Subject: Stepper axis with its drive built in

Hello,

We make small motors and drives for builders of packaging machines, textile machines and light robots. They are tired of wiring a motor, an encoder and a cabinet drive for every small axis. We want a closed-loop stepper motor with its encoder, drive and RS485 motion controller in one body, about 30,000 a year.

It must bolt in where a NEMA 17 motor sits now: 42 mm square, pilot 22 x 2 mm, four M3 threads on a 31 mm square with at least 4.5 mm free for the screws. The shaft is 5 mm, stands out 24 mm and has a flat 15 mm long, 4.5 mm across. Motors stand side by side, at a pitch of 43 mm, so nothing may pass that width. Behind the mounting face we have 85 mm, and 70 mm in height without plugs. Some ride on moving arms: 550 g at most.

We need 0.4 N m holding torque, 3,000 rpm without load and 14-bit position. The shaft carries 28 N sideways, 20 mm from the face, and 10 N along its axis. Supplies are 24 V, but 20 to 36 V must do. Air is up to 40 °C with dust and lint, and the motor is bolted to a metal frame. Insulation class B, IP20.

All plugs, the eight-way setting switch and two lamps must be reached from one long side. Our cable sets fix the ports: two-pole supply at 3.81 mm pitch with screw flanges, 12-pole I/O at 2 mm, two RS485 sockets in parallel at 1.5 mm, and a four-pole service port at 2 mm.

Works cost should stay under 38 euros, tested. We have presses, casting and moulding machines, lathes, mills, grinders, winding and board lines. Regular suppliers do extrusions, sintered parts, gears, forgings, sheet metal, springs and rubber. New tooling is normal for us.

Regards,
Product management, drives

# The design

**What the brief comes down to**

The front bearing's centre lies 7 mm behind the face and the rear one 34 mm further back. 28 N at 20 mm therefore loads the front bearing with 28 x (27 + 34) / 34 = 50 N and the rear one with 22 N. The 5 mm shaft sees 28 x 27 = 756 N mm, or 62 MPa.

**1. Where the drive sits**

The motor proper ends 48 mm behind the face. A drive wholly behind it would have 85 - 48 = 37 mm, a bay of 37 x 43 = 1,590 mm² before walls. The ports, controller and inputs need a board of about 1,990 mm². Splitting it would add a board and a connector, against the cost aim.

So the control board lies along the motor's side, under the panel. The power board stands across the rear. Under the control board it would have no outer metal wall for its heat. The body becomes 73 mm long. The panel lies 57 mm above the opposite side, and the tallest header reaches 21 + 29 + 9.6 = 59.6 mm.

**2. Torque through a 0.06 mm air gap**

- The stator has eight poles of six teeth and a bore of 26.12 mm. The rotor is 26 mm across with fifty teeth, which gives 1.8° steps.
- The rotor has two cores, 11.5 mm long, with an axially magnetised neodymium ring between them. The teeth stand a quarter pitch off the flat in the hole, so one sheet serves both cores: turned over, it stands half a pitch off.
- The shaft is stainless 303, because a magnetic shaft would short-circuit the ring. The cores press against an 8 mm collar, 0.02 mm longer than the ring at each side, so the ring takes no press force.
- Each pole carries 24 turns of 0.475 mm wire. A phase has 96 turns of about 81 mm: 0.0175 x 7.8 / 0.177 = 0.77 ohm.
- I estimate 0.40 N m with one phase at 3 A. That leaves no margin and must be tested.

More turns would need less current, but 0.4 / 3 = 0.13 N m/A already means about 42 V peak induced at 3,000 rpm. The drive can reach that speed on 24 V only by advancing the phase, which the encoder allows. Twice the turns would double that voltage.

**3. Keeping the rotor central and seated**

Each end cap has a 26.1 mm spigot in the stator bore, turned together with the 16.01 mm bearing pocket. The two fits can shift the rotor by 0.01 + 0.005 = 0.015 mm, a quarter of the gap, at the drawn sizes. Tolerances, bearing play and run-out come on top and must be summed before release.

Two 625 bearings have a dynamic rating of about 1.1 kN. With 36 N of preload and the 10 N pull, the front one bears 0.56 x 50 + 1.55 x 46 = 99 N: (1,100 / 99)³ = 1,370 million turns, or 7,600 h at 3,000 rpm. The brief names no life, so you must tell us the hours you need. A crest-to-crest wave washer behind the rear one gives 17 N/mm x 1.6 mm = 27 N. Its room varies by 0.55 mm either way, so at least 17 N remains against the 10 N push. A washer stiffer than (27 - 10) / 0.55 = 31 N/mm would let the front bearing unseat at the long end.

**4. Reading position in lint**

An optical disc needs a clean chamber. A magnet on the shaft's tail, read by a 14-bit chip 1.6 mm away on the axis, does not, and is cheaper. A brass holder carries the magnet. A soft-steel shield stands between the chip's board and the power stage.

**5. A tray that cannot be screwed to the stator**

The stator's yoke is only 2 mm thick over the slots, too little to tap. The housing base behind the motor therefore carries the tray as one casting, reaching forward at least 0.25 mm clear of the stator. Two side ribs stiffen it against a pull on the plugs. One casting also saves a joint and its machining. The base centres on the rear cap's pilot and is clocked by a peg, which keeps the encoder board on the axis.

**6. Getting rid of the heat**

Holding at 3 A costs 3² x 0.77 = 6.9 W cold and about 9 W hot. I estimate 100 °C in the winding on a machine frame, and 120 °C in free air; class B allows 130 °C.

The MOSFETs face the motor. Vias take their heat to copper on the board's back, then through a silicone pad, squeezed from 1 to 0.8 mm, into a boss of the ribbed rear cover. This cover seats on the board and stays 0.3 mm off the base, so that the clamping and the pad's gap are certain.

**7. Electrical limits and leads**

- A fuse, a MOSFET against reversed supply and a surge diode that holds the rail under 58 V protect parts rated 60 V or more. From 39 V the controller shorts the windings, so braking energy stays in the motor.
- Twelve link pins join control and power boards. Four carry the supply, and each is rated 3 A. The power board floats on its pilots until the link has found its place.
- Four phase leads leave through a notch in the rear cap and a comb grommet to their plug. The six encoder leads have a loop, so their plug can be drawn back 10 mm. No cable turns with the shaft.

**8. Metal where it works, plastic where it doesn't**

Caps, base and rear cover are die-cast A380. I allow about 120 g for them. Zinc, at 2.4 times the density, would bring the motor to about 640 g. The drive cover carries no heat, so it is moulded in PC-ABS with all port openings formed, with no machining or paint.

**Making**

- Caps, base, rear cover: die-cast and painted. The caps are turned on fits and faces, then drilled and tapped; the base is bored, drilled and tapped; the rear cover comes with all its holes cast.
- Stator and rotor sheets: 0.5 mm M400-50A from progressive dies, interlocked. The bore is honed and the rotor ground.
- Shaft: turned from 8 mm bar, so the collar is bar size; flats milled, seats ground.
- Magnet holder: turned. Shield: stamped and zinc-plated.
- Coil insulators, drive cover, light pipes, grommet: moulded.
- Pad, insulating sheet, overlay: die-cut. Boards: FR4.
- Bought: bearings, washer, magnets, screws, connectors, switch, encoder chip, wire.

**Assembly**

1. Fit both insulators to the stack, wind the coils and solder them to the terminal board.
2. Press one core on the shaft, add the ring, the other core and the bearings.
3. Lay the washer in the rear cap; add stator, rotor and front cap. Tighten four M3 x 40 tie screws and magnetise the rotor.
4. Glue on the encoder magnet in its holder.
5. Pass the phase plug through the base's window and screw on the base. Add grommet, encoder board and shield.
6. Stick in the insulating sheet, fit the control board and plug in the encoder.
7. Push on the power board and plug in the phases through the control board's open corner.
8. Fit the drive cover, then the rear cover with its pad. Apply the overlay, calibrate and test.

Threadlocker goes only on tie, base and rear cover screws; it would crack the PC-ABS.

**Check against the brief**

| Target | Verdict |
|---|---|
| NEMA 17 face and shaft | met; 5.4 mm free for mounting screws |
| 43 mm width | met, 42 mm before paint |
| 85 mm behind the face | met, 73 mm |
| 70 mm height | met, 59.6 mm over the I/O header |
| 550 g | met, 470 g |
| 0.4 N m holding | to be tested; if it falls short, the stack must grow into the 12 mm still free, of which the 550 g allow about 7 mm |
| 3,000 rpm without load | to be tested, also on 20 V; the current for the phase advance must first be worked out |
| 14 bits | met by the chip; accuracy after calibration to be tested |
| 28 N sideways | met in the shaft: 62 MPa, even tripled at the bearing's shoulder, stays under 303's fatigue limit of about 240 MPa; bearing life open |
| 10 N axial | met; a push meets at least 17 N of preload, a pull goes into the front cap |
| 20 to 36 V | met by part ratings; braking to be tested |
| 40 °C, class B | class B not met with PA6 insulators; winding temperature to be tested |
| Dust and lint | to be tested; the connectors are open |
| IP20 | met, no opening passes a 12.5 mm probe |
| Ports, switch and lamps on one side | met |
| Ports for the cable sets | met in poles and pitch, with flange nuts on the supply; the makes must be compared with your cable sets |
| 30,000 a year | served by dies and moulds |
| 38 euros | not costed, which must be done before tooling is ordered; served by castings, the one-piece base and tray, the moulded cover and the magnetic encoder |

**What I accept or leave open**

- In free air at 40 °C the frame would reach about 88 °C. The drive lowers its current from 80 °C, so full holding torque lasts only on a metal frame. The winding has no sensor of its own; it needs one unless tests show that the power board's 80 °C limit keeps it under 130 °C.
- The insulator's liners are 0.92 mm thick at the root and take room from the copper.
- The drive cover's screws tighten on metal pilots as high as its 1.5 mm floors, so the cover has no designed squeeze. It could rattle on a moving arm: the pilots must be made lower than the floors.
- RS485 is not isolated, and relays on the outputs need their own diodes. Whether your customers' machines allow both is still to be asked.
- The overlay hides three screws and must be renewed after service.

**Phase plug and coil insulators still to change**

The model that follows still has the old plug and insulators; both must change before release.

- The phase plug is rated 3 A, exactly the peak current, and that with AWG 22 wire. On these AWG 24 leads it could overheat when one phase holds 3 A for hours, so plug and header must give way to a pair rated above 3 A on them with the board at 80 °C; its room on the power board, its way through the base's window and the control board's open corner, and its heating are still to be proved.
- Plain PA6 bears only about 100 °C in long use, and the winding may reach 120 °C. The insulators must be moulded in a plastic rated for 130 °C, such as a glass-filled PBT; how it fills the thin liners has to be tested.

design.py (build123d, millimetres) builds the pieces and their assembly, and ends with product, the parts list, where each made piece names the folder of its shop programs. Its other words: bodies: what moves as one, the first standing still; joins: how the copies of a body hold; joints: a tree, each at 0 in the pose drawn; flexible: thin and springy; cables: drawn only; order: each copy with the way it comes from, and how far; show: about six seconds of the product at work; stands: false if it is held, hung or bolted down; mounted: what a wall, door or bench holds; in_place: wound, tied or threaded where it sits; carries: the load of its use; yearly: how many are made in a year; spec: the ratings, loads, sizes and flows of such a product; drives: what moves each axis; tools: tool points with their payload. Part 1 of 2:

FILE: design.py
"""Integrated closed-loop stepper motor, NEMA 17, 0.4 N m, with RS485 drive and 14-bit encoder."""

from functools import cache
from math import cos, pi, radians, sin, tan

from build123d import *


# Two frames place the pieces, both from the middle of the mounting face.
# Motor frame: z along the shaft, y toward the panel, x up. Panel frame: x along the shaft, y up, z out of the panel.
FRAME = 42
HALF = FRAME / 2
MOTOR = Plane((0, 0, HALF), x_dir=(0, 0, 1), z_dir=(1, 0, 0)).location
PANEL = Plane((0, 0, HALF), x_dir=(1, 0, 0), z_dir=(0, -1, 0)).location

# Lengths along the shaft
BODY_L = 73
FRONT_CAP_L = 10
SHEET_T = 0.5
STATOR_SHEETS = 58
STACK_L = STATOR_SHEETS * SHEET_T
REAR_CAP_L = 9
BASE_L = 10
STACK_FRONT = -FRONT_CAP_L
STACK_REAR = STACK_FRONT - STACK_L
STACK_MID = STACK_FRONT - STACK_L / 2
MOTOR_REAR = STACK_REAR - REAR_CAP_L
SEAM = MOTOR_REAR - BASE_L
SEAM_GAP = 0.3  # the rear cover seats on the power board, and never on the base
REAR_SEAM = SEAM - SEAM_GAP
REAR_COVER_L = BODY_L + REAR_SEAM

# Mounting face and shaft: NEMA 17
BOLT_SQUARE, BOLT_D = 31, 3
PILOT_D, PILOT_H = 22, 2
SHAFT_D, SHAFT_OUT, SHAFT_CHAMFER = 5, 24, 0.4
FLAT_L, FLAT_ACROSS, FLAT_TURN = 15, 4.5, -12
OUTPUT_D, JOURNAL_D = 4.99, 5.005  # 5 h7 outside, 5 k5 in the bearings

# Stator: eight poles of six teeth; the honed bore leaves an air gap of 0.06
STATOR_CORNER, STATOR_BORE, TIE_HOLE = 5.5, 26.12, 3.4
POLES, POLE_W, POLE_TEETH = 8, 4.4, 6
SHOE_BACK, SHOE_ANGLE, YOKE_IN = 14.4, 19.4, 19
GAP_W, STATOR_GAP_DEPTH = 1, 0.7
LOCK_D, LOCK_H, STATOR_LOCK = 2, 0.25, (18.3, 11.8)

# Coil insulators and coils: five layers, 0.77 ohm a phase
# Holding at 3 A in air of 40 C, the winding loses 9 W and reaches 100 C on a machine's frame, and 120 C in free air; class B allows 130 C
LINER_T, LINER_PLAY, LINER_L, LINER_DRAFT = 0.92, 0.05, 14.2, 0.5
FLANGE_T, RIM_OUT, RIM_H, GUARD_H, NEEDLE_WAY = 0.7, 18.8, 4.2, 4, 1.2
PEG_AT, PEG_D, PEG_H, PEG_POST_D, PEG_POST_L, PEG_HOLE = 18.4, 1.4, 1.4, 2.2, 2.9, 1.7
COIL_IN = SHOE_BACK + LINER_T + LINER_PLAY
COIL_OUT = YOKE_IN - LINER_T - LINER_PLAY
COIL_BUILD, COIL_R, COIL_TURNS, WIRE_D = 2.5, 0.5, 24, 0.475

# Rotor: two cores of fifty teeth, back to back against the shaft's collar
ROTOR_D, ROTOR_TEETH, ROTOR_GAP_DEPTH, CORE_SHEETS, ROTOR_LOCK_AT = 26, 50, 0.9, 23, 8
TOOTH_PITCH = 360 / ROTOR_TEETH
TOOTH_TURN = TOOTH_PITCH / 4  # from the flat in the hole, so that the core which is turned over stands half a pitch off the other
CORE_L = CORE_SHEETS * SHEET_T
CORE_SEAT_D, CORE_HOLE, CORE_FLAT = 7, 6.985, 2.8  # a light press; the flat clocks the cores and carries the torque
MAGNET_D, MAGNET_HOLE, MAGNET_T, MAGNET_GLUE = 25, 8.1, 2, 0.02
COLLAR_D, COLLAR_L = 8, MAGNET_T + 2 * MAGNET_GLUE  # the collar takes the press, and the magnet none of it
COLLAR_FRONT, COLLAR_REAR = STACK_MID + COLLAR_L / 2, STACK_MID - COLLAR_L / 2

# Bearings 625, pressed against the shaft's shoulders, and their preload
# The die counts each stack to its length within 0.25; with caps and bearings the washer's room holds within 0.55
BEARING_D, BEARING_W, INNER_RING_D, OUTER_RING_BORE = 16, 5, 8.5, 9.1
FRONT_BEARING, BEARING_SPAN = -9.5, 29
REAR_SHOULDER = FRONT_BEARING - BEARING_SPAN
REAR_BEARING = REAR_SHOULDER - BEARING_W
BALL_TRACK_D, BALL_D, BALL_PLAY = 10.6, 2.8, 0.02
WAVE_D, WAVE_BORE, WAVE_T, WAVE_TURNS, WAVES = 15.6, 12, 0.3, 3, 2.5
WAVE_FREE, WAVE_GAP, WAVE_OVER = 4.2, 2.6, 0.2

# End caps
STOCK, OUTSIDE_DRAFT, INSIDE_DRAFT, ROOT_R = 0.4, 1, 3, 0.5
CAP_CORNER, CAP_EDGE_R, COIL_ROOM, CAP_FLOOR, CAP_FILLET = 4, 1.2, 19.2, 3, 1
SPIGOT_D, SPIGOT_H, SPIGOT_RELIEF, HUB_D = 26.1, 1, 0.15, 26.8
POCKET_D, LEAD_IN, EDGE_BREAK, RELIEF_D, RELIEF_DEPTH = 16.01, 0.3, 0.2, 13, 0.5
FRONT_POCKET = -FRONT_BEARING - BEARING_W
REAR_POCKET = REAR_BEARING - WAVE_GAP - MOTOR_REAR
FRONT_HOLE, REAR_HOLE, PILOT_RECESS_D, PILOT_RECESS = 7, 10, 16, 1.5
REAR_PILOT_D, REAR_PILOT_H = 13.96, 1.2
TIE_SEAT_D, TIE_SEAT, TIE_L = 5.9, 2.6, 40
LEAD_NOTCH_W, SOLDER_FLOOR, SOLDER_ROOM_D = 11, 2, 3
BASE_BOLT_R, BASE_BOLT_D, BASE_BOLT_DEPTH, BASE_TAP_DEPTH = 10.5, 2.5, 6.5, 5
CLOCK_AT, CLOCK_D, CLOCK_H, CLOCK_HOLE, CLOCK_DEPTH = (16, 0), 2.4, 1.2, 2.6, 1.5  # a peg of the base in a hole of the rear cap

# Encoder magnet and holder
TAIL_D, TAIL_L, TAIL_ROOT = 3.97, 2.5, -45.8
HOLDER_D, HOLDER_L, HOLDER_BORE, HOLDER_POCKET = 8, 5.5, 4, 6.1
DISC_D, DISC_T = 6, 2.5
HOLDER_REAR = TAIL_ROOT - HOLDER_L

# Housing base with its tray along the motor's side
BASE_FLOOR, BASE_IN, BASE_PILOT, BASE_CLEAR, POST_DRAFT = 2, 18.8, 14, 2.9, 2
LIP_OUT, LIP_H, LIP_PLAY, CABLE_WAY_W = 19.8, 1.5, 0.2, 20
POWER_POSTS, POWER_POST_D, POWER_SCREW_D, POST_CORE_D, POST_CORE_L = 27, 5.6, 2.5, 3.2, 7
POWER_POST_DRAFT, POWER_PILOT_D, POWER_PILOT_H, PILOT_DRAFT = 1.5, 3.9, 1.3, 4
ENCODER_POSTS, SHIELD_POSTS, SMALL_POST_D, SMALL_SCREW_D, SMALL_CLEAR = 20, (31, 11), 4.4, 2, 2.2
ENCODER_PEG_OFF, ENCODER_PEG_D, ENCODER_PEG_H, ENCODER_PEG_SEAT = 3.5, 1.5, 1.6, 2.4
TRAY_TOP, TRAY_W, TRAY_NOSE_W, TRAY_SHOULDER, TRAY_NOSE, TRAY_DRAFT = 23.1, 37.8, 29, -14.5, -5, 0.75
TRAY_ROOT, TRAY_SHORT_ROOT = -53.5, -51  # on one side the tray leaves room to draw the phase plug
TRAY_UNDER, RIB_IN, RIB_TOP, RIB_RAMP = HALF + 0.15, 16.7, 27, 4
TRAY_WINDOW, WINDOW_W, WINDOW_DRAFT, TRAY_POST_D = (-46.5, -37.5), 13, 5, 4.5  # the phase plug passes through the window
GROMMET_T, GROMMET_SLOT_W, GROMMET_MOUTH_W, GROMMET_BAR, LEAD_D, CORE_D = 1.8, 1, 1.6, 2.3, 1.1, 0.6
CONTROL_SCREWS = [(-43.5, -15.4), (-24.6, -15.4), (-31, 15.4)]
COVER_SCREWS = [(-49.3, 13.4), (-10, 12), (-10, -12)]
COVER_POST_D, CONTROL_PILOT_D, COVER_PILOT_D = 6, 4.6, 3.15
POWER_HOLE_DEPTH, SHIELD_HOLE_DEPTH, TRAY_HOLE_DEPTH, COVER_HOLE_DEPTH = 8.5, 7, 7.2, 7

# Boards, shield, pad and insulating sheet
BOARD_T, ENCODER_T, TERMINAL_T = 1.6, 1.2, 0.8
CONTROL_TOP = 29
CONTROL_UNDER = CONTROL_TOP - BOARD_T
CONTROL_BACK, CONTROL_HALF, CONTROL_SHOULDER, CONTROL_NOSE, CONTROL_PILOT_HOLE = -65.8, 18.25, -15, (-4.6, 14.3), 4.9
LINK_RELIEF, PLUG_BAY = (-64.2, 5.5), (-50.5, -6.4)  # inner corners: the edge clears the link header, and lays the phase plug open
POWER_FRONT, POWER_HALF, POWER_TOP, POWER_CORNER = -66.3, 18.25, 32.5, 2.8
POWER_CLEAR = POWER_PILOT_D + 0.6  # the board floats so far that the link finds its own place
POWER_BACK = POWER_FRONT - BOARD_T
ENCODER_FRONT, ENCODER_W, ENCODER_H, ENCODER_CLEAR, ENCODER_PEG_HOLE = -54, 25.4, 18.8, 2.4, 1.7
TERMINAL_IN, TERMINAL_OUT, TERMINAL_ANGLE, TAB_W, TAB_TOP = 14.2, 18.4, 76, 10, 20.9
TERMINAL_FRONT = STACK_REAR - RIM_H
LEAD_PADS, LEAD_PAD_AT, LEAD_HOLE = (-3.3, -1.1, 1.1, 3.3), 19.5, 0.9
COIL_PADS, COIL_PAD_AT, COIL_HOLE = (147, 122, 58, 33), 17.2, 0.8
SHIELD_FRONT, SHIELD_T, SHIELD_W, SHIELD_H = -57.2, 0.5, 36, 16.4
SKIRT_W, SKIRT_OUT, SKIRT_H, SKIRT_R = 19, 10.2, 2.8, 0.5
PAD_W, PAD_H, PAD_T, PAD_SQUEEZED, PAD_Y = 18, 10, 1, 0.8, 12
FILM_T = 0.25
SHEET_OUTLINE = [(-37, 7), (-45.5, 7), (-45.5, 11.8), (-14.5, 11.8), (-14.5, 7.8), (-6, 7.8)]

# Covers and overlay
PANEL_HALF = 19.5
PANEL_TOP, BEVEL_FOOT, COVER_WALL = 36, 33, 1.75
PANEL_SEAT = PANEL_TOP - FILM_T
PANEL_UNDER = PANEL_SEAT - COVER_WALL
COVER_FOOT, COVER_DRAFT = HALF + 0.3, 0.75
COVER_SHOULDER, COVER_NOSE, COVER_NOSE_HALF = -14.2, -1.9, 16.5
WELL_D, WELL_BOSS_D, WELL_FOOT, WELL_FLOOR, COVER_CLEAR = 4.8, 6.8, 30, 1.5, 3.35  # screws under the overlay
WELL_SEAT = WELL_FOOT + WELL_FLOOR
WASHER_D, WASHER_T, COVER_SCREW_L = 4.5, 0.3, 5
TONGUES, TONGUE_W, TONGUE_T, TONGUE_ROOT = (8, 12, 16), 1.1, 1.2, 2.5
OVERLAY_BACK, OVERLAY_CROWN, OVERLAY_HALF = -70.8, 0.5, 18.7
OVERLAY_SHOULDER, OVERLAY_NOSE, OVERLAY_NOSE_HALF, OVERLAY_PLAY, WINDOW_R = -14.3, -4.2, 15, 0.25, 0.6
SWITCH_WINDOW = [(-64.3, 6.8), (-64.3, -6.8), (-57.7, -6.8), (-57.7, 6.8)]
SERIAL_WINDOW = [(-45.7, 11.8), (-45.7, 4.9), (-45.2, 4.3), (-45.2, -12.5), (-34.1, -12.5), (-34.1, 4.3), (-33.6, 4.9), (-33.6, 11.8)]
POWER_WINDOW = [(-31.6, 10.5), (-31.6, -13.9), (-17.2, -13.9), (-17.2, -7.6), (-11, -7.6), (-11, 8.6), (-24.1, 8.6), (-24.1, 10.5)]
REAR_DRAFT, BACK_CROWN, BACK_EDGE, BACK_BEVEL = 1.5, 0.7, (1.1, 2.8), 0.9
SWITCH_NOTCH_W, SWITCH_NOTCH_L = 12.6, 5.6
REAR_IN, REAR_FLOOR, REAR_BOSS_D, REAR_WELL_D, REAR_WELL_SEAT = 19, -70.2, 6.4, 5.4, -70.3
FIN_GROOVES, FIN_PITCH, FIN_GROOVE_W, FIN_SPAN, FIN_ROOT = 5, 4, 2.2, (-16, 29), -71.6

# The panel's connectors, by the middle of their pins
PORT_PLAY = 0.2
PORT_LEAD_IN = 0.5
SERIAL_X = -39.6
RS232_AT, RS232_SIZE, RS232_OFF, PH_PITCH = (SERIAL_X, 7.4), (9.9, 4.5, 6), 0.55, 2  # JST PH
RS485_AT, RS485_SIZE, CLIK_PITCH = [(SERIAL_X, -0.1), (SERIAL_X, -9)], (9.1, 5.9, 7), 1.5  # Molex CLIK-Mate
SUPPLY_AT, SUPPLY_H, SUPPLY_PITCH, NUT_PITCH = (-27.6, 0), 9.2, 3.81, 12.8  # MCV 1,5/2-GF-3,81
SUPPLY_OUTLINE = [(-3.1, 9.05), (2.5, 9.05), (2.5, 4.3), (4.1, 4.3)]
IO_AT, IO_SIZE, IO_OFF = (-16.9, 0), (8.4, 14, 9.6), 0.6  # JST PUD
SWITCH_AT, SWITCH_SIZE, SWITCH_PITCH, SWITCHES_ON = (-61.5, 0), (5.4, 11.8, 2.3), 1.27, (1, 7)
LAMPS_AT, LAMP_SIZE = [(-28.3, -12.1), (-20.3, -12.1)], (5, 2.6)
PIPE_PLAY, PIPE_FLANGE, PIPE_FOOT, LAMP_ROOM = 0.1, 0.6, 0.3, (2.8, 1.2)
PIN_W, PIN_HOLE, SUPPLY_PIN_W, SUPPLY_HOLE, PIN_TAIL = 0.5, 0.75, 0.8, 1.2, 3.2

# Inner connectors
LINK_PITCH, LINK_WAYS, LINK_Y, LINK_HOLE = 2, 6, 12, 0.8
LINK_HEADER_H, LINK_PIN_L, LINK_TAIL, LINK_SOCKET_L, LINK_PINS_BACK = 1.5, 4, 2.6, 6.35, 8.6
LINK_GAP = 0.4  # the header never bottoms on its socket
LINK_FACE = POWER_FRONT + LINK_HEADER_H + LINK_GAP
LINK_SOCKET_AT = (LINK_FACE + LINK_PINS_BACK, LINK_Y)
LINK_HEADER_AT = (LINK_Y, CONTROL_UNDER - LINK_PITCH)
PHASE_AT, PHASE_SIZE, PHASE_OFF, XH_PITCH, XH_HOLE = (-11.6, 23.5), (12.4, 5.75, 7), -0.5, 2.5, 0.95  # JST XH
PHASE_PLUG_TOP = 9.8
SH_SIZE, SH_PLUG_OUT, SH_WIRES, SH_PITCH = (8, 4.25, 2.9), 2, 1.55, 1  # JST SH
ENCODER_SOCKET_AT, CONTROL_SOCKET_AT = (0, 6.5), (-55, 0)


def polar(radius, angle):
    return radius * cos(radians(angle)), radius * sin(radians(angle))


def row(count, pitch):
    return [(k - (count - 1) / 2) * pitch for k in range(count)]


def grid(width, height):
    return [(x, y) for x in row(2, width) for y in row(2, height)]


def both_sides(half):
    """A whole outline from its upper half."""
    return [(x, -y) for x, y in half] + half[::-1]


def cut_square(half, corner, top=None, top_corner=None):
    """A square about the axis with its corners cut; the side toward the panel may stand higher and have other corners."""
    top = half if top is None else top
    across, down = (corner, corner) if top_corner is None else top_corner
    right = [(half - corner, -half), (half, corner - half), (half, top - down), *([(half - across, top)] if across else [])]
    return right + [(-x, y) for x, y in right[::-1]]


def outline(points, plane=Plane.XY, radius=0):
    """A face inside these corners, which may be rounded."""
    turn = sum(a[0] * b[1] - a[1] * b[0] for a, b in zip(points, [*points[1:], points[0]]))
    with BuildSketch(plane) as sketch:
        Polygon(*(points if turn > 0 else points[::-1]), align=None)
        if radius:
            fillet(sketch.vertices(), radius)
    return sketch.sketch


def octagon(apothem):
    return [polar(apothem / cos(pi / 8), 22.5 + 45 * k) for k in range(8)]


def slope(length, angle):
    return length * tan(radians(angle))


def level(z):
    return Plane.XY.offset(z)


def edges_at(part, z):
    return part.edges().filter_by(lambda e: abs(e.bounding_box().min.Z - z) + e.bounding_box().size.Z < 0.001)


def circle_at(part, z, d):
    """The round edge at this height that is nearest to this diameter."""
    return min(edges_at(part, z).filter_by(GeomType.CIRCLE), key=lambda e: abs(2 * e.radius - d))


UP = (Align.CENTER, Align.CENTER, Align.MIN)
DOWN = (Align.CENTER, Align.CENTER, Align.MAX)
TIES = grid(BOLT_SQUARE, BOLT_SQUARE)
BASE_BOLTS = [polar(BASE_BOLT_R, 45 + 90 * k) for k in range(4)]
POWER_SCREWS = grid(POWER_POSTS, POWER_POSTS)
ENCODER_SCREWS = [(x, 0) for x in row(2, ENCODER_POSTS)]
ENCODER_PEGS = [(x, -ENCODER_PEG_OFF) for x, y in ENCODER_SCREWS]
SHIELD_SCREWS = grid(*SHIELD_POSTS)
STATOR_LOCKS = grid(*(2 * v for v in STATOR_LOCK)) + grid(*(2 * v for v in STATOR_LOCK[::-1]))
ROTOR_GAPS = [TOOTH_TURN + k * TOOTH_PITCH for k in range(ROTOR_TEETH)]
ROTOR_LOCKS = [polar(ROTOR_LOCK_AT, 90 * k) for k in range(4)]
STATOR_GAPS = [360 / POLES * pole + turn for pole in range(POLES) for turn in row(POLE_TEETH - 1, TOOTH_PITCH)]
PEGS = [polar(PEG_AT, 22.5 + 45 * k) for k in range(POLES)]
RS232_PINS = [(x, 0) for x in row(4, PH_PITCH)]
SUPPLY_PINS = [(0, y) for y in row(2, SUPPLY_PITCH)]
IO_PINS = [(x, y) for x in row(2, PH_PITCH) for y in row(6, PH_PITCH)]
LINK_PINS = [(x, y) for x in row(2, LINK_PITCH) for y in row(LINK_WAYS, LINK_PITCH)]
PHASE_PINS = [(x, 0) for x in row(4, XH_PITCH)]
SH_WAYS = row(6, SH_PITCH)


# ---------------------------------------------------------------- stator

def slot_corners(inset=0):
    """A winding slot between the poles at 0 and 45 degrees, from one side of its mouth round to the other."""
    shoe, pole, yoke = SHOE_BACK + inset, POLE_W / 2 + inset, YOKE_IN - inset
    half = [(shoe, slope(shoe, SHOE_ANGLE)), (shoe, pole), (yoke, pole)]
    other = [((x + y) * cos(pi / 4), (x - y) * cos(pi / 4)) for x, y in half[::-1]]
    return [*half, (yoke, slope(yoke, 22.5)), *other]


def slot_outline():
    mouth = STATOR_BORE / 2 - 1
    return [polar(mouth, SHOE_ANGLE), *slot_corners(), polar(mouth, 45 - SHOE_ANGLE)]


@cache
def stator_face():
    with BuildSketch() as face:
        add(outline(cut_square(HALF, STATOR_CORNER), radius=1))
        Circle(STATOR_BORE / 2, mode=Mode.SUBTRACT)
        with PolarLocations(0, POLES):
            add(outline(slot_outline()), mode=Mode.SUBTRACT)
        with Locations(*[Rot(Z=turn) * Pos(STATOR_BORE / 2 + STATOR_GAP_DEPTH - GAP_W, 0) for turn in STATOR_GAPS]):
            SlotOverall(2 * GAP_W, GAP_W, mode=Mode.SUBTRACT)
        with Locations(*TIES):
            Circle(TIE_HOLE / 2, mode=Mode.SUBTRACT)
    return face.sketch


@cache
def rotor_face():
    with BuildSketch() as face:
        Circle(ROTOR_D / 2)
        Circle(CORE_HOLE / 2, mode=Mode.SUBTRACT)
        with Locations((0, CORE_HOLE)):
            Rectangle(CORE_HOLE, 2 * (CORE_HOLE - CORE_FLAT))
        with PolarLocations(ROTOR_D / 2 - ROTOR_GAP_DEPTH + GAP_W, ROTOR_TEETH, TOOTH_TURN):
            SlotOverall(2 * GAP_W, GAP_W, mode=Mode.SUBTRACT)
    return face.sketch


def lamination(face, locks, last):
    """Half-sheared pegs lock each sheet into the next; the last sheet of a stack has holes for them."""
    with BuildPart() as sheet:
        extrude(face, SHEET_T)
        with Locations(*locks):
            Cylinder(LOCK_D / 2, SHEET_T if last else LOCK_H, align=UP, mode=Mode.SUBTRACT)
        if not last:
            with Locations(*[(x, y, SHEET_T) for x, y in locks]):
                Cylinder(LOCK_D / 2, LOCK_H, align=UP)
    return sheet.part


def make_stator_lamination():
    return lamination(stator_face(), STATOR_LOCKS, last=False)


def make_stator_end_lamination():
    return lamination(stator_face(), STATOR_LOCKS, last=True)


def make_rotor_lamination():
    return lamination(rotor_face(), ROTOR_LOCKS, last=False)


def make_rotor_end_lamination():
    """The outer sheet of each core. Its chamfer leads the rotor into the stator's bore."""
    r = ROTOR_D / 2
    with BuildPart() as sheet:
        add(lamination(rotor_face(), ROTOR_LOCKS, last=True))
        revolve(outline([(r - LEAD_IN, SHEET_T), (r + EDGE_BREAK, 0), (r + EDGE_BREAK, SHEET_T)], Plane.XZ), Axis.Z, mode=Mode.SUBTRACT)
    return sheet.part


def make_coil_insulator():
    """Lies on the stack's end at z = 0 and lines each slot to the middle of the stack. Lips and guards are wider than coil and shoe, and leave only the needle's way."""
    lean = slope(LINER_L, LINER_DRAFT)
    inner, back = LINER_PLAY + LINER_T, SHOE_BACK + LINER_PLAY

    def lip(x, thinning=0):
        return x, slope(x, 22.5) - (NEEDLE_WAY / 2 + thinning) / cos(pi / 8)

    def liner(z, thinning):
        wall = slot_corners(LINER_PLAY + thinning) + slot_corners(inner - thinning)[::-1]
        wall[0], wall[-1] = [lip(x, thinning) for x, y in (wall[0], wall[-1])]
        wall[6], wall[7] = [((x + y) * cos(pi / 4), (x - y) * cos(pi / 4)) for x, y in (wall[0], wall[-1])]
        return outline(wall, level(z))

    with BuildPart() as one_liner:
        loft([liner(0, 0), liner(-LINER_L, lean)], ruled=True)
    with BuildPart() as pole_cover:
        extrude(outline(both_sides([lip(back), lip(COIL_IN), (COIL_IN, POLE_W / 2 + inner), (YOKE_IN - LINER_PLAY, POLE_W / 2 + inner)])), FLANGE_T)
        extrude(outline(both_sides([lip(back), lip(COIL_IN)]), level(FLANGE_T)), GUARD_H - FLANGE_T, taper=LINER_DRAFT)
    with BuildPart() as insulator:
        extrude(outline(octagon(RIM_OUT)), RIM_H, taper=LINER_DRAFT)
        extrude(outline(octagon(COIL_OUT)), RIM_H, taper=-LINER_DRAFT, mode=Mode.SUBTRACT)
        with PolarLocations(0, POLES):
            add(pole_cover.part)
            add(one_liner.part)
        with BuildSketch(), PolarLocations(PEG_AT + (PEG_POST_L - PEG_POST_D) / 2, POLES, 22.5):
            SlotOverall(PEG_POST_L, PEG_POST_D)
        extrude(amount=RIM_H, taper=1)
        with Locations(*[(x, y, RIM_H) for x, y in PEGS]):
            Cone(PEG_D / 2, PEG_D / 2 - 0.1, PEG_H, align=UP)
    return insulator.part


def make_coil():
    """The winding of one pole, drawn as the room that its turns fill; z points away from the shaft."""
    width, length = POLE_W + 2 * (LINER_PLAY + LINER_T), STACK_L + 2 * FLANGE_T + COIL_R
    with BuildPart() as coil:
        with BuildSketch():
            RectangleRounded(length + 2 * COIL_BUILD, width + 2 * COIL_BUILD, COIL_R + COIL_BUILD)
            RectangleRounded(length, width, COIL_R, mode=Mode.SUBTRACT)
        extrude(amount=COIL_OUT - COIL_IN)
    return coil.part


# ---------------------------------------------------------------- rotor

def shaft_side(way):
    """Radius and height from the collar, over a core's seat and its lead-in, to the foot of a bearing's shoulder."""
    collar, shoulder = (COLLAR_FRONT, FRONT_BEARING) if way > 0 else (COLLAR_REAR, REAR_SHOULDER)
    seat = CORE_SEAT_D / 2
    return [(COLLAR_D / 2, collar), (seat, collar), (seat, shoulder - way * 2 * LEAD_IN), (seat - EDGE_BREAK, shoulder), (JOURNAL_D / 2, shoulder)]


def make_shaft():
    """z = 0 lies in the mounting face. Each core is pressed on from its own end, and each bearing stops on a shoulder."""
    out, r, tail, end = OUTPUT_D / 2, JOURNAL_D / 2, TAIL_D / 2, TAIL_ROOT - TAIL_L
    profile = [(0, SHAFT_OUT), (out - SHAFT_CHAMFER, SHAFT_OUT), (out, SHAFT_OUT - SHAFT_CHAMFER), (out, 0), (r, -FRONT_POCKET), *shaft_side(1)[::-1], *shaft_side(-1),
               (r, TAIL_ROOT + EDGE_BREAK), (r - EDGE_BREAK, TAIL_ROOT), (tail, TAIL_ROOT), (tail, end + LEAD_IN), (tail - LEAD_IN, end), (0, end)]
    with BuildPart() as shaft:
        revolve(outline(profile, Plane.XZ), Axis.Z)
        for height, start, length in ((FLAT_ACROSS - SHAFT_D / 2, SHAFT_OUT, FLAT_L), (CORE_FLAT, FRONT_BEARING, BEARING_SPAN)):
            with Locations((0, height, start)):
                Box(COLLAR_D, COLLAR_D, length, align=(Align.CENTER, Align.MIN, Align.MAX), mode=Mode.SUBTRACT)
    return shaft.part


def ring(outside, bore, length, outer_edge=0, inner_edge=0):
    with BuildPart() as part:
        Cylinder(outside / 2, length, align=UP)
        Cylinder(bore / 2, length, align=UP, mode=Mode.SUBTRACT)
        for diameter, edge in ((outside, outer_edge), (bore, inner_edge)):
            if edge:
                chamfer([e for e in part.edges().filter_by(GeomType.CIRCLE) if abs(2 * e.radius - diameter) < 1e-6], edge)
    return part.part


def make_rotor_magnet():
    return ring(MAGNET_D, MAGNET_HOLE, MAGNET_T, 0.2)


def make_bearing_inner_ring():
    with BuildPart() as inner:
        add(ring(INNER_RING_D, SHAFT_D, BEARING_W))
        with Locations((0, 0, BEARING_W / 2)):
            Torus(BALL_TRACK_D / 2, BALL_D / 2 + BALL_PLAY, mode=Mode.SUBTRACT)
    return inner.part


def make_bearing_outer_ring():
    """Drawn in one with its shields and the track of its balls."""
    with BuildPart() as outer:
        add(ring(BEARING_D, OUTER_RING_BORE, BEARING_W, 0.3))
        with Locations((0, 0, BEARING_W / 2)):
            Torus(BALL_TRACK_D / 2, BALL_D / 2)
    return outer.part


def make_wave_washer():
    """Flat wire, coiled crest to crest, about z = 0; 17 N/mm. It presses with 27 N, and with 17 to 36 N over the tolerance of its room.

    A push on the shaft ends after 1 mm, when the rear core lands on the cap's spigot; the washer then bears 43 N and 1400 MPa, and springs back.
    """
    height, crests, steps = WAVE_GAP + WAVE_OVER, round(2 * WAVES), 6  # drawn nearly as fitted, with a hair between its turns
    rise, hair = height / WAVE_TURNS, 0.02
    levels = [min(k // crests, WAVE_TURNS - 1) * (rise + hair / WAVE_TURNS) + k % 2 * (rise - WAVE_T - hair) - height / 2 for k in range(crests * WAVE_TURNS + 1)]
    heights = [a + (b - a) * (1 - cos(pi * k / steps)) / 2 for a, b in zip(levels, levels[1:]) for k in range(steps)] + levels[-1:]
    section = [(WAVE_BORE / 2, 0), (WAVE_D / 2, 0), (WAVE_D / 2, WAVE_T), (WAVE_BORE / 2, WAVE_T)]
    rims = [Edge.make_spline([(*polar(r, 360 * k / crests / steps), z + up) for k, z in enumerate(heights)], parameters=list(range(len(heights)))) for r, up in section]
    ends = [Face(Wire.make_polygon([rim @ t for rim in rims])) for t in (0, 1)]
    with BuildPart() as washer:
        add(Solid(Shell([*(Face.make_surface_from_curves(a, b) for a, b in zip(rims, rims[1:] + rims[:1])), *ends])).fix())
    return washer.part


def make_magnet_holder():
    """The magnet's pocket opens at z = 0; the other end sits on the shaft's tail."""
    r, bore, pocket, edge = HOLDER_D / 2, HOLDER_BORE / 2, HOLDER_POCKET / 2, LEAD_IN
    profile = [(pocket + edge, 0), (r, 0), (r, HOLDER_L), (bore + EDGE_BREAK, HOLDER_L), (bore, HOLDER_L - EDGE_BREAK), (bore, DISC_T), (pocket, DISC_T), (pocket, edge)]
    with BuildPart() as holder:
        revolve(outline(profile, Plane.XZ), Axis.Z)
    return holder.part


def make_encoder_magnet():
    with BuildPart() as disc:
        Cylinder(DISC_D / 2, DISC_T, align=UP)
        chamfer(disc.edges().filter_by(GeomType.CIRCLE), 0.15)
    return disc.part


# ---------------------------------------------------------------- end caps: outer face at z = 0, the stator above

def cap_casting(length, pilot_d, pilot_h, pocket, hole):
    """A cup for the coil ends round a hub for the bearing, with stock on all that is turned."""
    rim, hub_top = length + STOCK, length + SPIGOT_H + STOCK
    hub_foot = HUB_D / 2 + slope(hub_top - CAP_FLOOR, 2)
    bore = POCKET_D / 2 - STOCK / 2
    with BuildPart() as room:
        extrude(outline(octagon(COIL_ROOM), level(rim), 1.5), CAP_FLOOR - rim, taper=INSIDE_DRAFT)
        with Locations((0, 0, CAP_FLOOR)):
            Cone(hub_foot, HUB_D / 2, hub_top - CAP_FLOOR, align=UP, mode=Mode.SUBTRACT)
        fillet(room.edges().group_by(Axis.Z)[0], CAP_FILLET)
    with BuildPart() as cap:
        extrude(outline(cut_square(HALF, CAP_CORNER), level(rim), 2), -rim - STOCK, taper=OUTSIDE_DRAFT)
        fillet(cap.edges().group_by(Axis.Z)[0], CAP_EDGE_R)
        with Locations((0, 0, CAP_FLOOR)):
            Cone(hub_foot, HUB_D / 2, hub_top - CAP_FLOOR, align=UP)
        add(room.part, mode=Mode.SUBTRACT)
        with Locations((0, 0, -STOCK)):
            Cone(pilot_d / 2 + STOCK, pilot_d / 2 + STOCK + 0.1, pilot_h, align=DOWN)
        way = [(0, hub_top), (bore, hub_top), (bore - slope(hub_top - pocket, 2), pocket + STOCK), (hole / 2 + 0.2, pocket + STOCK), (hole / 2, -pilot_h - STOCK), (0, -pilot_h - STOCK)]
        revolve(outline(way, Plane.XZ), Axis.Z, mode=Mode.SUBTRACT)
        fillet([circle_at(cap, -STOCK, pilot_d), circle_at(cap, pocket + STOCK, POCKET_D)], ROOT_R)
    return cap.part


def turned_away(length, pilot_d, pilot_h, pocket):
    """What the lathe takes off a cap: face and pilot; rim, spigot and bearing pocket."""
    far, top, pilot, spigot, bore = FRAME, length + SPIGOT_H, pilot_d / 2, SPIGOT_D / 2, POCKET_D / 2
    face_side = [(0, -pilot_h), (pilot - LEAD_IN, -pilot_h), (pilot, LEAD_IN - pilot_h), (pilot, 0), (far, 0), (far, -5), (0, -5)]
    stator_side = [(0, pocket), (bore, pocket), (bore, top - LEAD_IN), (bore + LEAD_IN, top), (spigot - LEAD_IN, top), (spigot, top - LEAD_IN),
                   (spigot, length - SPIGOT_RELIEF), (SHOE_BACK, length - SPIGOT_RELIEF), (COIL_OUT, length), (far, length), (far, top + 5), (0, top + 5)]
    with BuildPart() as chips:
        revolve(outline(face_side, Plane.XZ), Axis.Z)
        revolve(outline(stator_side, Plane.XZ), Axis.Z)
    return chips.part


@cache
def front_cap_casting():
    with BuildPart() as cap:
        add(cap_casting(FRONT_CAP_L, PILOT_D, PILOT_H, FRONT_POCKET, FRONT_HOLE))
        with Locations((0, 0, FRONT_POCKET - RELIEF_DEPTH)):  # only the outer ring bears on the pocket's floor
            Cone(RELIEF_D / 2 - 0.2, RELIEF_D / 2, RELIEF_DEPTH + STOCK, align=UP, mode=Mode.SUBTRACT)
        with Locations((0, 0, -PILOT_H - STOCK)):
            Cone(PILOT_RECESS_D / 2, PILOT_RECESS_D / 2 - 0.3, PILOT_RECESS + STOCK, align=UP, mode=Mode.SUBTRACT)
    return cap.part


def make_front_cap():
    """NEMA 17 face. Each M3 hole takes a tie screw from behind and a mounting screw from the front."""
    with BuildPart() as cap:
        add(front_cap_casting())
        add(turned_away(FRONT_CAP_L, PILOT_D, PILOT_H, FRONT_POCKET), mode=Mode.SUBTRACT)
        with Locations(*TIES):
            Cylinder(BOLT_D / 2, FRONT_CAP_L, align=UP, mode=Mode.SUBTRACT)
    return cap.part


@cache
def rear_cap_casting():
    rim = REAR_CAP_L + STOCK
    with BuildPart() as cap:
        add(cap_casting(REAR_CAP_L, REAR_PILOT_D, REAR_PILOT_H, REAR_POCKET, REAR_HOLE))
        # the leads' notch and four dimples keep the metal 2 mm from the terminal board's solder joints
        extrude(outline(box_outline((0, HALF + 1), (LEAD_NOTCH_W, 2 * (HALF + 1 - COIL_PAD_AT))), level(SOLDER_FLOOR), 1), rim, taper=-INSIDE_DRAFT, mode=Mode.SUBTRACT)
        with Locations(*[(*polar(COIL_PAD_AT, turn), SOLDER_FLOOR) for turn in COIL_PADS]):
            Cone(SOLDER_ROOM_D / 2, SOLDER_ROOM_D / 2 + slope(CAP_FLOOR, INSIDE_DRAFT), CAP_FLOOR, align=UP, mode=Mode.SUBTRACT)
        with Locations(*[(x, y, -STOCK) for x, y in TIES]):
            Cone(TIE_SEAT_D / 2 + 0.15, TIE_SEAT_D / 2, TIE_SEAT + STOCK, align=UP, mode=Mode.SUBTRACT)
        with Locations(*[(x, y, TIE_SEAT) for x, y in TIES]):
            Cone(TIE_HOLE / 2 - 0.4, TIE_HOLE / 2 - 0.15, rim - TIE_SEAT, align=UP, mode=Mode.SUBTRACT)
    return cap.part


def make_rear_cap():
    with BuildPart() as cap:
        add(rear_cap_casting())
        add(turned_away(REAR_CAP_L, REAR_PILOT_D, REAR_PILOT_H, REAR_POCKET), mode=Mode.SUBTRACT)
        with Locations(*TIES):
            Cylinder(TIE_HOLE / 2, REAR_CAP_L, align=UP, mode=Mode.SUBTRACT)
        with Locations(*BASE_BOLTS):
            Cylinder(BASE_BOLT_D / 2, BASE_BOLT_DEPTH, align=UP, mode=Mode.SUBTRACT)
        with Locations(CLOCK_AT):
            Cylinder(CLOCK_HOLE / 2, CLOCK_DEPTH, align=UP, mode=Mode.SUBTRACT)
    return cap.part


# ---------------------------------------------------------------- housing base: z = 0 against the rear cap

def side_plane(y):
    """A plane parallel to the panel, for a piece in the motor frame; it is drawn on in the panel's x and y."""
    return Plane((0, y, 0), x_dir=(0, 0, 1), z_dir=(0, 1, 0))


def inner_corner(half):
    """The cut corner of a square that lies evenly inside the frame."""
    return CAP_CORNER - (HALF - half) * (2 - 2 ** 0.5)


def tray_window(plane):
    return outline(both_sides([(x, WINDOW_W / 2) for x in TRAY_WINDOW]), plane, 1)


def tray_post(top_d, *pilots):
    """A post as high as the control board's underside; each pilot on it is a diameter and the height at which it ends."""
    foot = CONTROL_UNDER - TRAY_TOP
    with BuildPart() as post:
        Cone(top_d / 2 + slope(foot, INSIDE_DRAFT), top_d / 2, foot, align=UP)
        Cylinder(top_d / 2 + 2 * ROOT_R, ROOT_R, align=DOWN)
        fillet(circle_at(post, 0, top_d), ROOT_R)
        for d, top in pilots:
            with Locations((0, 0, foot)):
                Cone(d / 2, d / 2 - slope(top - TRAY_TOP - foot, INSIDE_DRAFT), top - TRAY_TOP - foot, align=UP)
            foot = top - TRAY_TOP
    return post.part


@cache
def housing_base_casting():
    floor, lean = -BASE_FLOOR, slope(BASE_L, OUTSIDE_DRAFT)
    tray_plane = side_plane(HALF - 0.6).shift_origin((0, HALF - 0.6, -MOTOR_REAR))
    tray = [(TRAY_ROOT, TRAY_W / 2), (TRAY_ROOT, 0), (TRAY_SHORT_ROOT, -CABLE_WAY_W / 4), (TRAY_SHORT_ROOT, -TRAY_W / 2), *both_sides([(TRAY_SHOULDER, TRAY_W / 2), (TRAY_NOSE, TRAY_NOSE_W / 2)])]
    under_tray = [(HALF - 2, 0), (TRAY_UNDER, 0), (TRAY_UNDER + slope(-MOTOR_REAR, TRAY_DRAFT), -MOTOR_REAR), (HALF - 2, -MOTOR_REAR)]
    mouth, shoulder = RIB_IN + slope(CONTROL_TOP - TRAY_TOP, POST_DRAFT), TRAY_SHOULDER - MOTOR_REAR
    trough = [(-RIB_IN, TRAY_TOP), (RIB_IN, TRAY_TOP), (mouth, CONTROL_TOP), (-mouth, CONTROL_TOP)]
    ramp = [(TRAY_TOP, shoulder), (RIB_TOP, shoulder - RIB_RAMP), (RIB_TOP, -MOTOR_REAR), (TRAY_TOP, -MOTOR_REAR)]
    way = slope(BASE_L, INSIDE_DRAFT)
    cable_way = [(-CABLE_WAY_W / 2, floor), (CABLE_WAY_W / 2, floor), (CABLE_WAY_W / 2 + way, floor - BASE_L), (-CABLE_WAY_W / 2 - way, floor - BASE_L)]
    control_post, cover_post = tray_post(TRAY_POST_D), tray_post(COVER_POST_D, (CONTROL_PILOT_D, WELL_FOOT), (COVER_PILOT_D, WELL_SEAT))
    power_h, encoder_h = (MOTOR_REAR + floor - top for top in (POWER_FRONT, ENCODER_FRONT))
    with BuildSketch() as encoder_seat:
        Circle(SMALL_POST_D / 2)
        with Locations((0, -ENCODER_PEG_OFF)):
            Circle(ENCODER_PEG_SEAT / 2)
        reach = (SMALL_POST_D - ENCODER_PEG_SEAT) / 2 / ENCODER_PEG_OFF
        flank = [(d / 2 * (1 - reach ** 2) ** 0.5, y - d / 2 * reach) for d, y in ((SMALL_POST_D, 0), (ENCODER_PEG_SEAT, -ENCODER_PEG_OFF))]
        add(outline(flank + [(-x, y) for x, y in flank[::-1]]))
    with BuildPart() as encoder_post:
        extrude(encoder_seat.sketch, encoder_h, taper=-POST_DRAFT)
        with Locations((0, -ENCODER_PEG_OFF)):
            Cone(ENCODER_PEG_D / 2 - slope(ENCODER_PEG_H, PILOT_DRAFT), ENCODER_PEG_D / 2, ENCODER_PEG_H, align=DOWN)
    with BuildPart() as base:
        # the box behind the motor, and the lip that centres the rear cover
        loft([outline(cut_square(HALF - lean, CAP_CORNER, HALF, (0, 0))), outline(cut_square(HALF, CAP_CORNER, HALF, (0, 0)), level(-BASE_L))], ruled=True)
        extrude(outline(cut_square(LIP_OUT, inner_corner(LIP_OUT), BASE_IN - 2, (0, 0)), level(-BASE_L)), -LIP_H, taper=OUTSIDE_DRAFT)
        extrude(outline(cut_square(BASE_IN, inner_corner(BASE_IN)), level(-BASE_L - LIP_H), 1), BASE_L + LIP_H + floor, taper=POST_DRAFT, mode=Mode.SUBTRACT)
        # the tray, whose two ribs bear a pull on the plugs; three posts take the control board's screws, and three pilot board and cover
        extrude(outline(tray, tray_plane, 1.5), RIB_TOP - HALF + 0.6, taper=POST_DRAFT)
        extrude(outline(trough, radius=ROOT_R), BODY_L, both=True, mode=Mode.SUBTRACT)
        extrude(outline(ramp, Plane.YZ), HALF, both=True, mode=Mode.SUBTRACT)
        extrude(tray_window(tray_plane.offset(TRAY_TOP - HALF + 0.6)), HALF - 0.6 - TRAY_TOP, taper=WINDOW_DRAFT, mode=Mode.SUBTRACT)
        extrude(outline(under_tray, Plane.YZ, ROOT_R), HALF, both=True, mode=Mode.SUBTRACT)
        extrude(outline(cable_way, Plane.XZ.offset(-FRAME)), FRAME - BASE_IN + 1, mode=Mode.SUBTRACT)
        for places, post in ((CONTROL_SCREWS, control_post), (COVER_SCREWS, cover_post)):
            with Locations(side_plane(TRAY_TOP)), Locations(*[(x - MOTOR_REAR, y) for x, y in places]):
                add(post)
        # posts with pilots for the power board, and with pegs for the encoder board; ribs for the shield
        with Locations(*[(x, y, floor) for x, y in POWER_SCREWS]):
            Cone(POWER_POST_D / 2, POWER_POST_D / 2 + slope(power_h, POWER_POST_DRAFT), power_h, align=DOWN)
        with Locations(*[(x, y, floor - power_h) for x, y in POWER_SCREWS]):
            Cone(POWER_PILOT_D / 2 - slope(POWER_PILOT_H, PILOT_DRAFT), POWER_PILOT_D / 2, POWER_PILOT_H, align=DOWN)
        with Locations(*[(x, y, floor - encoder_h) for x, y in ENCODER_SCREWS]):
            add(encoder_post.part)
        for x, y in SHIELD_SCREWS:
            rib = [(x - SMALL_POST_D / 2 * x / abs(x), SMALL_POST_D / 2), (LIP_OUT * x / abs(x), SMALL_POST_D / 2)]
            extrude(outline([(u, y + v) for u, v in both_sides(rib)], level(SHIELD_FRONT - MOTOR_REAR), 1), MOTOR_REAR + floor - SHIELD_FRONT, taper=-POST_DRAFT)
        fillet([e for e in edges_at(base, floor) if e.center().Y < BASE_IN], ROOT_R)
        with Locations(*POWER_SCREWS):
            Cone(POST_CORE_D / 2 - 0.3, POST_CORE_D / 2 + 0.2, POST_CORE_L, align=DOWN, mode=Mode.SUBTRACT)
        with Locations(CLOCK_AT):
            Cone(CLOCK_D / 2, CLOCK_D / 2 - slope(CLOCK_H, PILOT_DRAFT), CLOCK_H, align=UP)
        Cone(BASE_PILOT / 2 - STOCK, BASE_PILOT / 2 - STOCK - 0.1, BASE_FLOOR, align=DOWN, mode=Mode.SUBTRACT)
    return base.part


def make_housing_base():
    with BuildPart() as base:
        add(housing_base_casting())
        Cylinder(BASE_PILOT / 2, BASE_FLOOR, align=DOWN, mode=Mode.SUBTRACT)
        with Locations(*BASE_BOLTS):
            Cylinder(BASE_CLEAR / 2, BASE_FLOOR, align=DOWN, mode=Mode.SUBTRACT)
        for places, d, top, depth in ((POWER_SCREWS, POWER_SCREW_D, POWER_FRONT - POWER_PILOT_H, POWER_HOLE_DEPTH + POWER_PILOT_H), (SHIELD_SCREWS, SMALL_SCREW_D, SHIELD_FRONT, SHIELD_HOLE_DEPTH),
                                      (ENCODER_SCREWS, SMALL_SCREW_D, ENCODER_FRONT, MOTOR_REAR - ENCODER_FRONT)):
            with Locations(*[(x, y, top - MOTOR_REAR) for x, y in places]):
                Cylinder(d / 2, depth, align=UP, mode=Mode.SUBTRACT)
        for places, top, depth in ((CONTROL_SCREWS, CONTROL_UNDER, TRAY_HOLE_DEPTH), (COVER_SCREWS, WELL_SEAT, COVER_HOLE_DEPTH)):
            with Locations(side_plane(top)), Locations(*[(x - MOTOR_REAR, y) for x, y in places]):
                Cylinder(SMALL_SCREW_D / 2, depth, align=DOWN, mode=Mode.SUBTRACT)
    return base.part


def make_lead_grommet():
    """In the panel frame, with its top at z = 0. It fills the tray's window; four flared slots, at the pitch of their pads, comb and grip the phase leads."""
    rear, front = TRAY_WINDOW
    with BuildPart() as grommet:
        extrude(tray_window(Plane.XY), -GROMMET_T, taper=WINDOW_DRAFT)
        with BuildSketch():
            with Locations(*[(front, y) for y in LEAD_PADS]):
                SlotOverall(2 * (front - rear - GROMMET_BAR), GROMMET_SLOT_W)
                Trapezoid(GROMMET_MOUTH_W, 2, 80, rotation=90, align=(Align.CENTER, Align.MIN))
        extrude(amount=-GROMMET_T, mode=Mode.SUBTRACT)
    return grommet.part


def shield_outline(reach):
    """The shield's plate, with the two skirts reaching so far from its middle."""
    return both_sides([(-SHIELD_W / 2, SHIELD_H / 2), (-SKIRT_W / 2, SHIELD_H / 2), (-SKIRT_W / 2, reach), (SKIRT_W / 2, reach), (SKIRT_W / 2, SHIELD_H / 2), (SHIELD_W / 2, SHIELD_H / 2)])


def make_shield():
    """Soft steel between the encoder and the power stage; its skirts turn toward the motor."""
    root = SKIRT_OUT - SHIELD_T - SKIRT_R
    with BuildPart() as shield:
        with BuildSketch() as plate:
            add(outline(shield_outline(root)))
            fillet([v for v in plate.vertices() if abs(v.Y) < root - 0.1], SKIRT_R)
            with Locations(*SHIELD_SCREWS):
                Circle(SMALL_CLEAR / 2, mode=Mode.SUBTRACT)
        extrude(amount=SHIELD_T)
        with BuildSketch(Plane.YZ) as channel:
            with Locations((0, SKIRT_H)):
                RectangleRounded(2 * SKIRT_OUT, 2 * SKIRT_H, SKIRT_R + SHIELD_T)
                RectangleRounded(2 * (SKIRT_OUT - SHIELD_T), 2 * (SKIRT_H - SHIELD_T), SKIRT_R, mode=Mode.SUBTRACT)
            Rectangle(FRAME, 2 * SKIRT_H, mode=Mode.INTERSECT)
        extrude(amount=SKIRT_W / 2, both=True)
    return shield.part


# ---------------------------------------------------------------- covers

def overlay_outline(plane, more=0):
    back, half = OVERLAY_BACK - more, OVERLAY_HALF + more
    with BuildSketch(plane) as face:
        with BuildLine():
            Polyline(*both_sides([(back, half), (OVERLAY_SHOULDER, half), (OVERLAY_NOSE + more, OVERLAY_NOSE_HALF + more)]))
            ThreePointArc((back, half), (back - OVERLAY_CROWN, 0), (back, -half))
        make_face()
    return face.sketch


def make_overlay():
    with BuildPart() as overlay:
        extrude(overlay_outline(Plane.XY), FILM_T, dir=(0, 0, 1))
        fillet(overlay.edges().filter_by(Axis.Z), WINDOW_R)
        for window in (SWITCH_WINDOW, SERIAL_WINDOW, POWER_WINDOW):
            extrude(outline(window, radius=WINDOW_R), FILM_T, mode=Mode.SUBTRACT)
    return overlay.part


def cover_plan(inset, z, back=SEAM):
    """The drive cover's plan, drawn in by inset on all sides but the seam."""
    turn = (HALF - COVER_NOSE_HALF) / (COVER_NOSE - COVER_SHOULDER)
    shift = inset * ((1 + turn ** 2) ** 0.5 - 1) / turn
    shoulder, nose = COVER_SHOULDER - shift, COVER_NOSE - inset
    return outline(both_sides([(back, HALF - inset), (shoulder, HALF - inset), (nose, HALF - inset - turn * (nose - shoulder))]), level(z))


def box_outline(at, size, more=0):
    return [(at[0] + x, at[1] + y) for x, y in both_sides([(-size[0] / 2 - more, size[1] / 2 + more), (size[0] / 2 + more, size[1] / 2 + more)])]


def panel_ports(play=PORT_PLAY):
    supply = [(SUPPLY_AT[0] + x + (play if x > 0 else -play), y + play) for x, y in SUPPLY_OUTLINE]
    return [box_outline((RS232_AT[0], RS232_AT[1] + RS232_OFF), RS232_SIZE, play), *[box_outline(at, RS485_SIZE, play) for at in RS485_AT],
            both_sides(supply), box_outline((IO_AT[0] + IO_OFF, IO_AT[1]), IO_SIZE, play)]

def make_drive_cover():
    """In the panel frame. Three wells under the overlay sit on the tray's tall posts, whose pilots pass through their floors: the screws tighten on metal."""
    lean, boss_h = slope(BEVEL_FOOT - COVER_FOOT, COVER_DRAFT), PANEL_UNDER - WELL_FOOT
    with BuildPart() as cover:
        loft([cover_plan(0, COVER_FOOT), cover_plan(lean, BEVEL_FOOT), cover_plan(HALF - PANEL_HALF, PANEL_TOP)], ruled=True)
        fillet([e for e in cover.edges() if e.center().X > COVER_SHOULDER - 1 and abs((e @ 1 - e @ 0).Z) > 1], 1.2)
        loft([cover_plan(COVER_WALL, COVER_FOOT), cover_plan(COVER_WALL + lean, BEVEL_FOOT - 0.5), cover_plan(COVER_WALL + lean + 0.7, PANEL_UNDER)], ruled=True, mode=Mode.SUBTRACT)
        fillet([e for e in edges_at(cover, PANEL_UNDER) if e.center().X > SEAM + 1], ROOT_R)
        extrude(overlay_outline(level(PANEL_SEAT), OVERLAY_PLAY), FILM_T, dir=(0, 0, 1), mode=Mode.SUBTRACT)
        with Locations(*[(x, y, WELL_FOOT) for x, y in COVER_SCREWS]):
            Cone(WELL_BOSS_D / 2, WELL_BOSS_D / 2 + slope(boss_h, 1), boss_h, align=UP)
            Cylinder(COVER_CLEAR / 2, WELL_FLOOR, align=UP, mode=Mode.SUBTRACT)
        fillet(edges_at(cover, PANEL_UNDER).filter_by(GeomType.CIRCLE), ROOT_R)
        with Locations(*[(x, y, WELL_SEAT) for x, y in COVER_SCREWS]):
            Cone(WELL_D / 2, WELL_D / 2 + slope(boss_h, 1), boss_h + WELL_FLOOR, align=UP, mode=Mode.SUBTRACT)
        # six ribs reach under the rear cover's top and keep the seam level
        top = PANEL_UNDER - LIP_PLAY
        tongue = [(SEAM - LIP_H, top - TONGUE_T), (SEAM + 1, top - TONGUE_T), (SEAM + TONGUE_ROOT, PANEL_UNDER), (SEAM, PANEL_UNDER), (SEAM, top), (SEAM - LIP_H, top)]
        for y in TONGUES:
            for side in (1, -1):
                extrude(outline(tongue, Plane.XZ.offset(side * y)), TONGUE_W / 2, both=True)
        for port in panel_ports():
            extrude(outline(port, level(PANEL_UNDER)), COVER_WALL, taper=-1, mode=Mode.SUBTRACT)
        for port, mouth in zip(panel_ports(), panel_ports(PORT_PLAY + PORT_LEAD_IN)):
            loft([outline(mouth, level(PANEL_UNDER)), outline(port, level(PANEL_UNDER + PORT_LEAD_IN))], ruled=True, mode=Mode.SUBTRACT)
        for at in LAMPS_AT:
            extrude(outline(box_outline(at, LAMP_SIZE), level(PANEL_UNDER), 0.3), COVER_WALL, mode=Mode.SUBTRACT)
    return cover.part


def make_light_pipe():
    """Its flange is glued under the drive cover. Two legs straddle the lamp, so that it can't be pushed in."""
    flange_t, height = 1, PANEL_UNDER - CONTROL_TOP
    half, high = LAMP_ROOM[0] / 2, LAMP_ROOM[1]
    foot = half + slope(high, INSIDE_DRAFT)
    with BuildPart() as pipe:
        extrude(outline(box_outline((0, 0), LAMP_SIZE, -PIPE_PLAY), level(height), 0.4), COVER_WALL, taper=1)
        extrude(outline(box_outline((0, 0), LAMP_SIZE, PIPE_FLANGE), level(height), 0.5), -flange_t, taper=2)
        extrude(outline(box_outline((0, 0), LAMP_SIZE), level(height - flange_t), 0.3), PIPE_FOOT + flange_t - height, taper=1)
        extrude(outline([(-foot, 0), (foot, 0), (half, high), (-half, high)], Plane.XZ), LAMP_SIZE[1], both=True, mode=Mode.SUBTRACT)
    return pipe.part


def back_plan(plane):
    """The rear cover's plan: cut corners and a faintly crowned back."""
    corner = BACK_CROWN - REAR_COVER_L
    side = HALF - slope(REAR_COVER_L - BACK_CROWN - BACK_EDGE[1], REAR_DRAFT)
    spread = BACK_EDGE[0] / BACK_EDGE[1]
    half = [(corner, side - BACK_EDGE[0]), (corner + 4 * BACK_EDGE[1], side + 3 * BACK_EDGE[0]), (FRAME, side + 3 * BACK_EDGE[0])]
    with BuildSketch(plane) as face:
        with BuildLine():
            Polyline(*both_sides(half))
            ThreePointArc(half[0], (-REAR_COVER_L, 0), (corner, -half[0][1]))
        make_face()
    return face.sketch


def make_rear_cover():
    """In the motor frame, with z = 0 at the seam."""
    back, floor, lean = -REAR_COVER_L, REAR_FLOOR - REAR_SEAM, slope(REAR_COVER_L, REAR_DRAFT)
    bevel = (HALF - PANEL_HALF, PANEL_TOP - BEVEL_FOOT)
    rebate = LIP_OUT + LIP_PLAY
    heel = [(-HALF - BACK_EDGE[0] + lean, back + 2 * BACK_EDGE[1]), (-HALF - BACK_EDGE[0] + lean, back), (-HALF + BACK_EDGE[0] + lean, back)]
    notch = [(-SWITCH_NOTCH_L, SWITCH_NOTCH_W / 2), (0, SWITCH_NOTCH_W / 2 + slope(SWITCH_NOTCH_L, 1))]
    with BuildPart() as cover:
        loft([outline(cut_square(HALF, CAP_CORNER, PANEL_TOP, bevel)), outline(cut_square(HALF - lean, CAP_CORNER, PANEL_TOP, bevel), level(back))], ruled=True)
        extrude(back_plan(side_plane(0)), FRAME, both=True, mode=Mode.INTERSECT)
        extrude(back_plan(side_plane(BEVEL_FOOT)), BODY_L, dir=(0, bevel[1], BACK_BEVEL), both=True, mode=Mode.INTERSECT)
        extrude(outline(heel, Plane.YZ), HALF, both=True, mode=Mode.SUBTRACT)
        extrude(overlay_outline(side_plane(PANEL_SEAT).shift_origin((0, PANEL_SEAT, -REAR_SEAM)), OVERLAY_PLAY), FILM_T, dir=(0, 1, 0), mode=Mode.SUBTRACT)
        # the room for the power board, and the rebate for the base's lip
        extrude(outline(cut_square(REAR_IN, inner_corner(REAR_IN), PANEL_UNDER, (1, 1.5))), floor, taper=POST_DRAFT, mode=Mode.SUBTRACT)
        fillet(edges_at(cover, floor).filter_by(GeomType.LINE), ROOT_R)
        extrude(outline(cut_square(rebate, inner_corner(rebate), BASE_IN, (0, 0))), -LIP_H, taper=OUTSIDE_DRAFT, mode=Mode.SUBTRACT)
        extrude(outline(both_sides(notch), side_plane(BEVEL_FOOT)), bevel[1], mode=Mode.SUBTRACT)
        # bosses that clamp the board, and the one that takes its heat
        with Locations(*[(x, y, floor) for x, y in POWER_SCREWS]):
            Cone(REAR_BOSS_D / 2 + 0.1, REAR_BOSS_D / 2, POWER_BACK - REAR_FLOOR, align=UP)
        extrude(outline(box_outline((0, PAD_Y), (PAD_W, PAD_H), 0.15), level(floor), 1.2), POWER_BACK - PAD_SQUEEZED - REAR_FLOOR, taper=5)
        fillet([e for e in edges_at(cover, floor) if max(abs(e.center().X), abs(e.center().Y)) < REAR_IN - 1], ROOT_R)
        with Locations(*[(x, y, REAR_WELL_SEAT - REAR_SEAM) for x, y in POWER_SCREWS]):
            Cone(REAR_WELL_D / 2 + 0.2, REAR_WELL_D / 2, BODY_L + REAR_WELL_SEAT, align=DOWN, mode=Mode.SUBTRACT)
            Cone(BASE_CLEAR / 2, BASE_CLEAR / 2 + 0.15, POWER_BACK - REAR_WELL_SEAT, align=UP, mode=Mode.SUBTRACT)
        # cooling ribs
        with BuildSketch(level(FIN_ROOT - REAR_SEAM)):
            with Locations(*[(x, sum(FIN_SPAN) / 2) for x in row(FIN_GROOVES, FIN_PITCH)]):
                SlotOverall(FIN_SPAN[1] - FIN_SPAN[0], FIN_GROOVE_W, rotation=90)
        extrude(amount=-BODY_L - FIN_ROOT, taper=-8, mode=Mode.SUBTRACT)
    return cover.part


def make_thermal_pad():
    with BuildPart() as pad:
        extrude(outline(box_outline((0, 0), (PAD_W, PAD_H)), radius=1), PAD_T)
    return pad.part


def make_insulating_sheet():
    with BuildPart() as sheet:
        extrude(outline(both_sides(SHEET_OUTLINE), radius=1), FILM_T)
    return sheet.part


# ---------------------------------------------------------------- boards, drawn bare

def shifted(points, at):
    return [(at[0] + x, at[1] + y) for x, y in points]


def board(face, thickness, holes):
    with BuildPart() as part:
        extrude(face, thickness)
        for d, places in holes:
            with Locations(*places):
                Cylinder(d / 2, thickness, align=UP, mode=Mode.SUBTRACT)
    return part.part
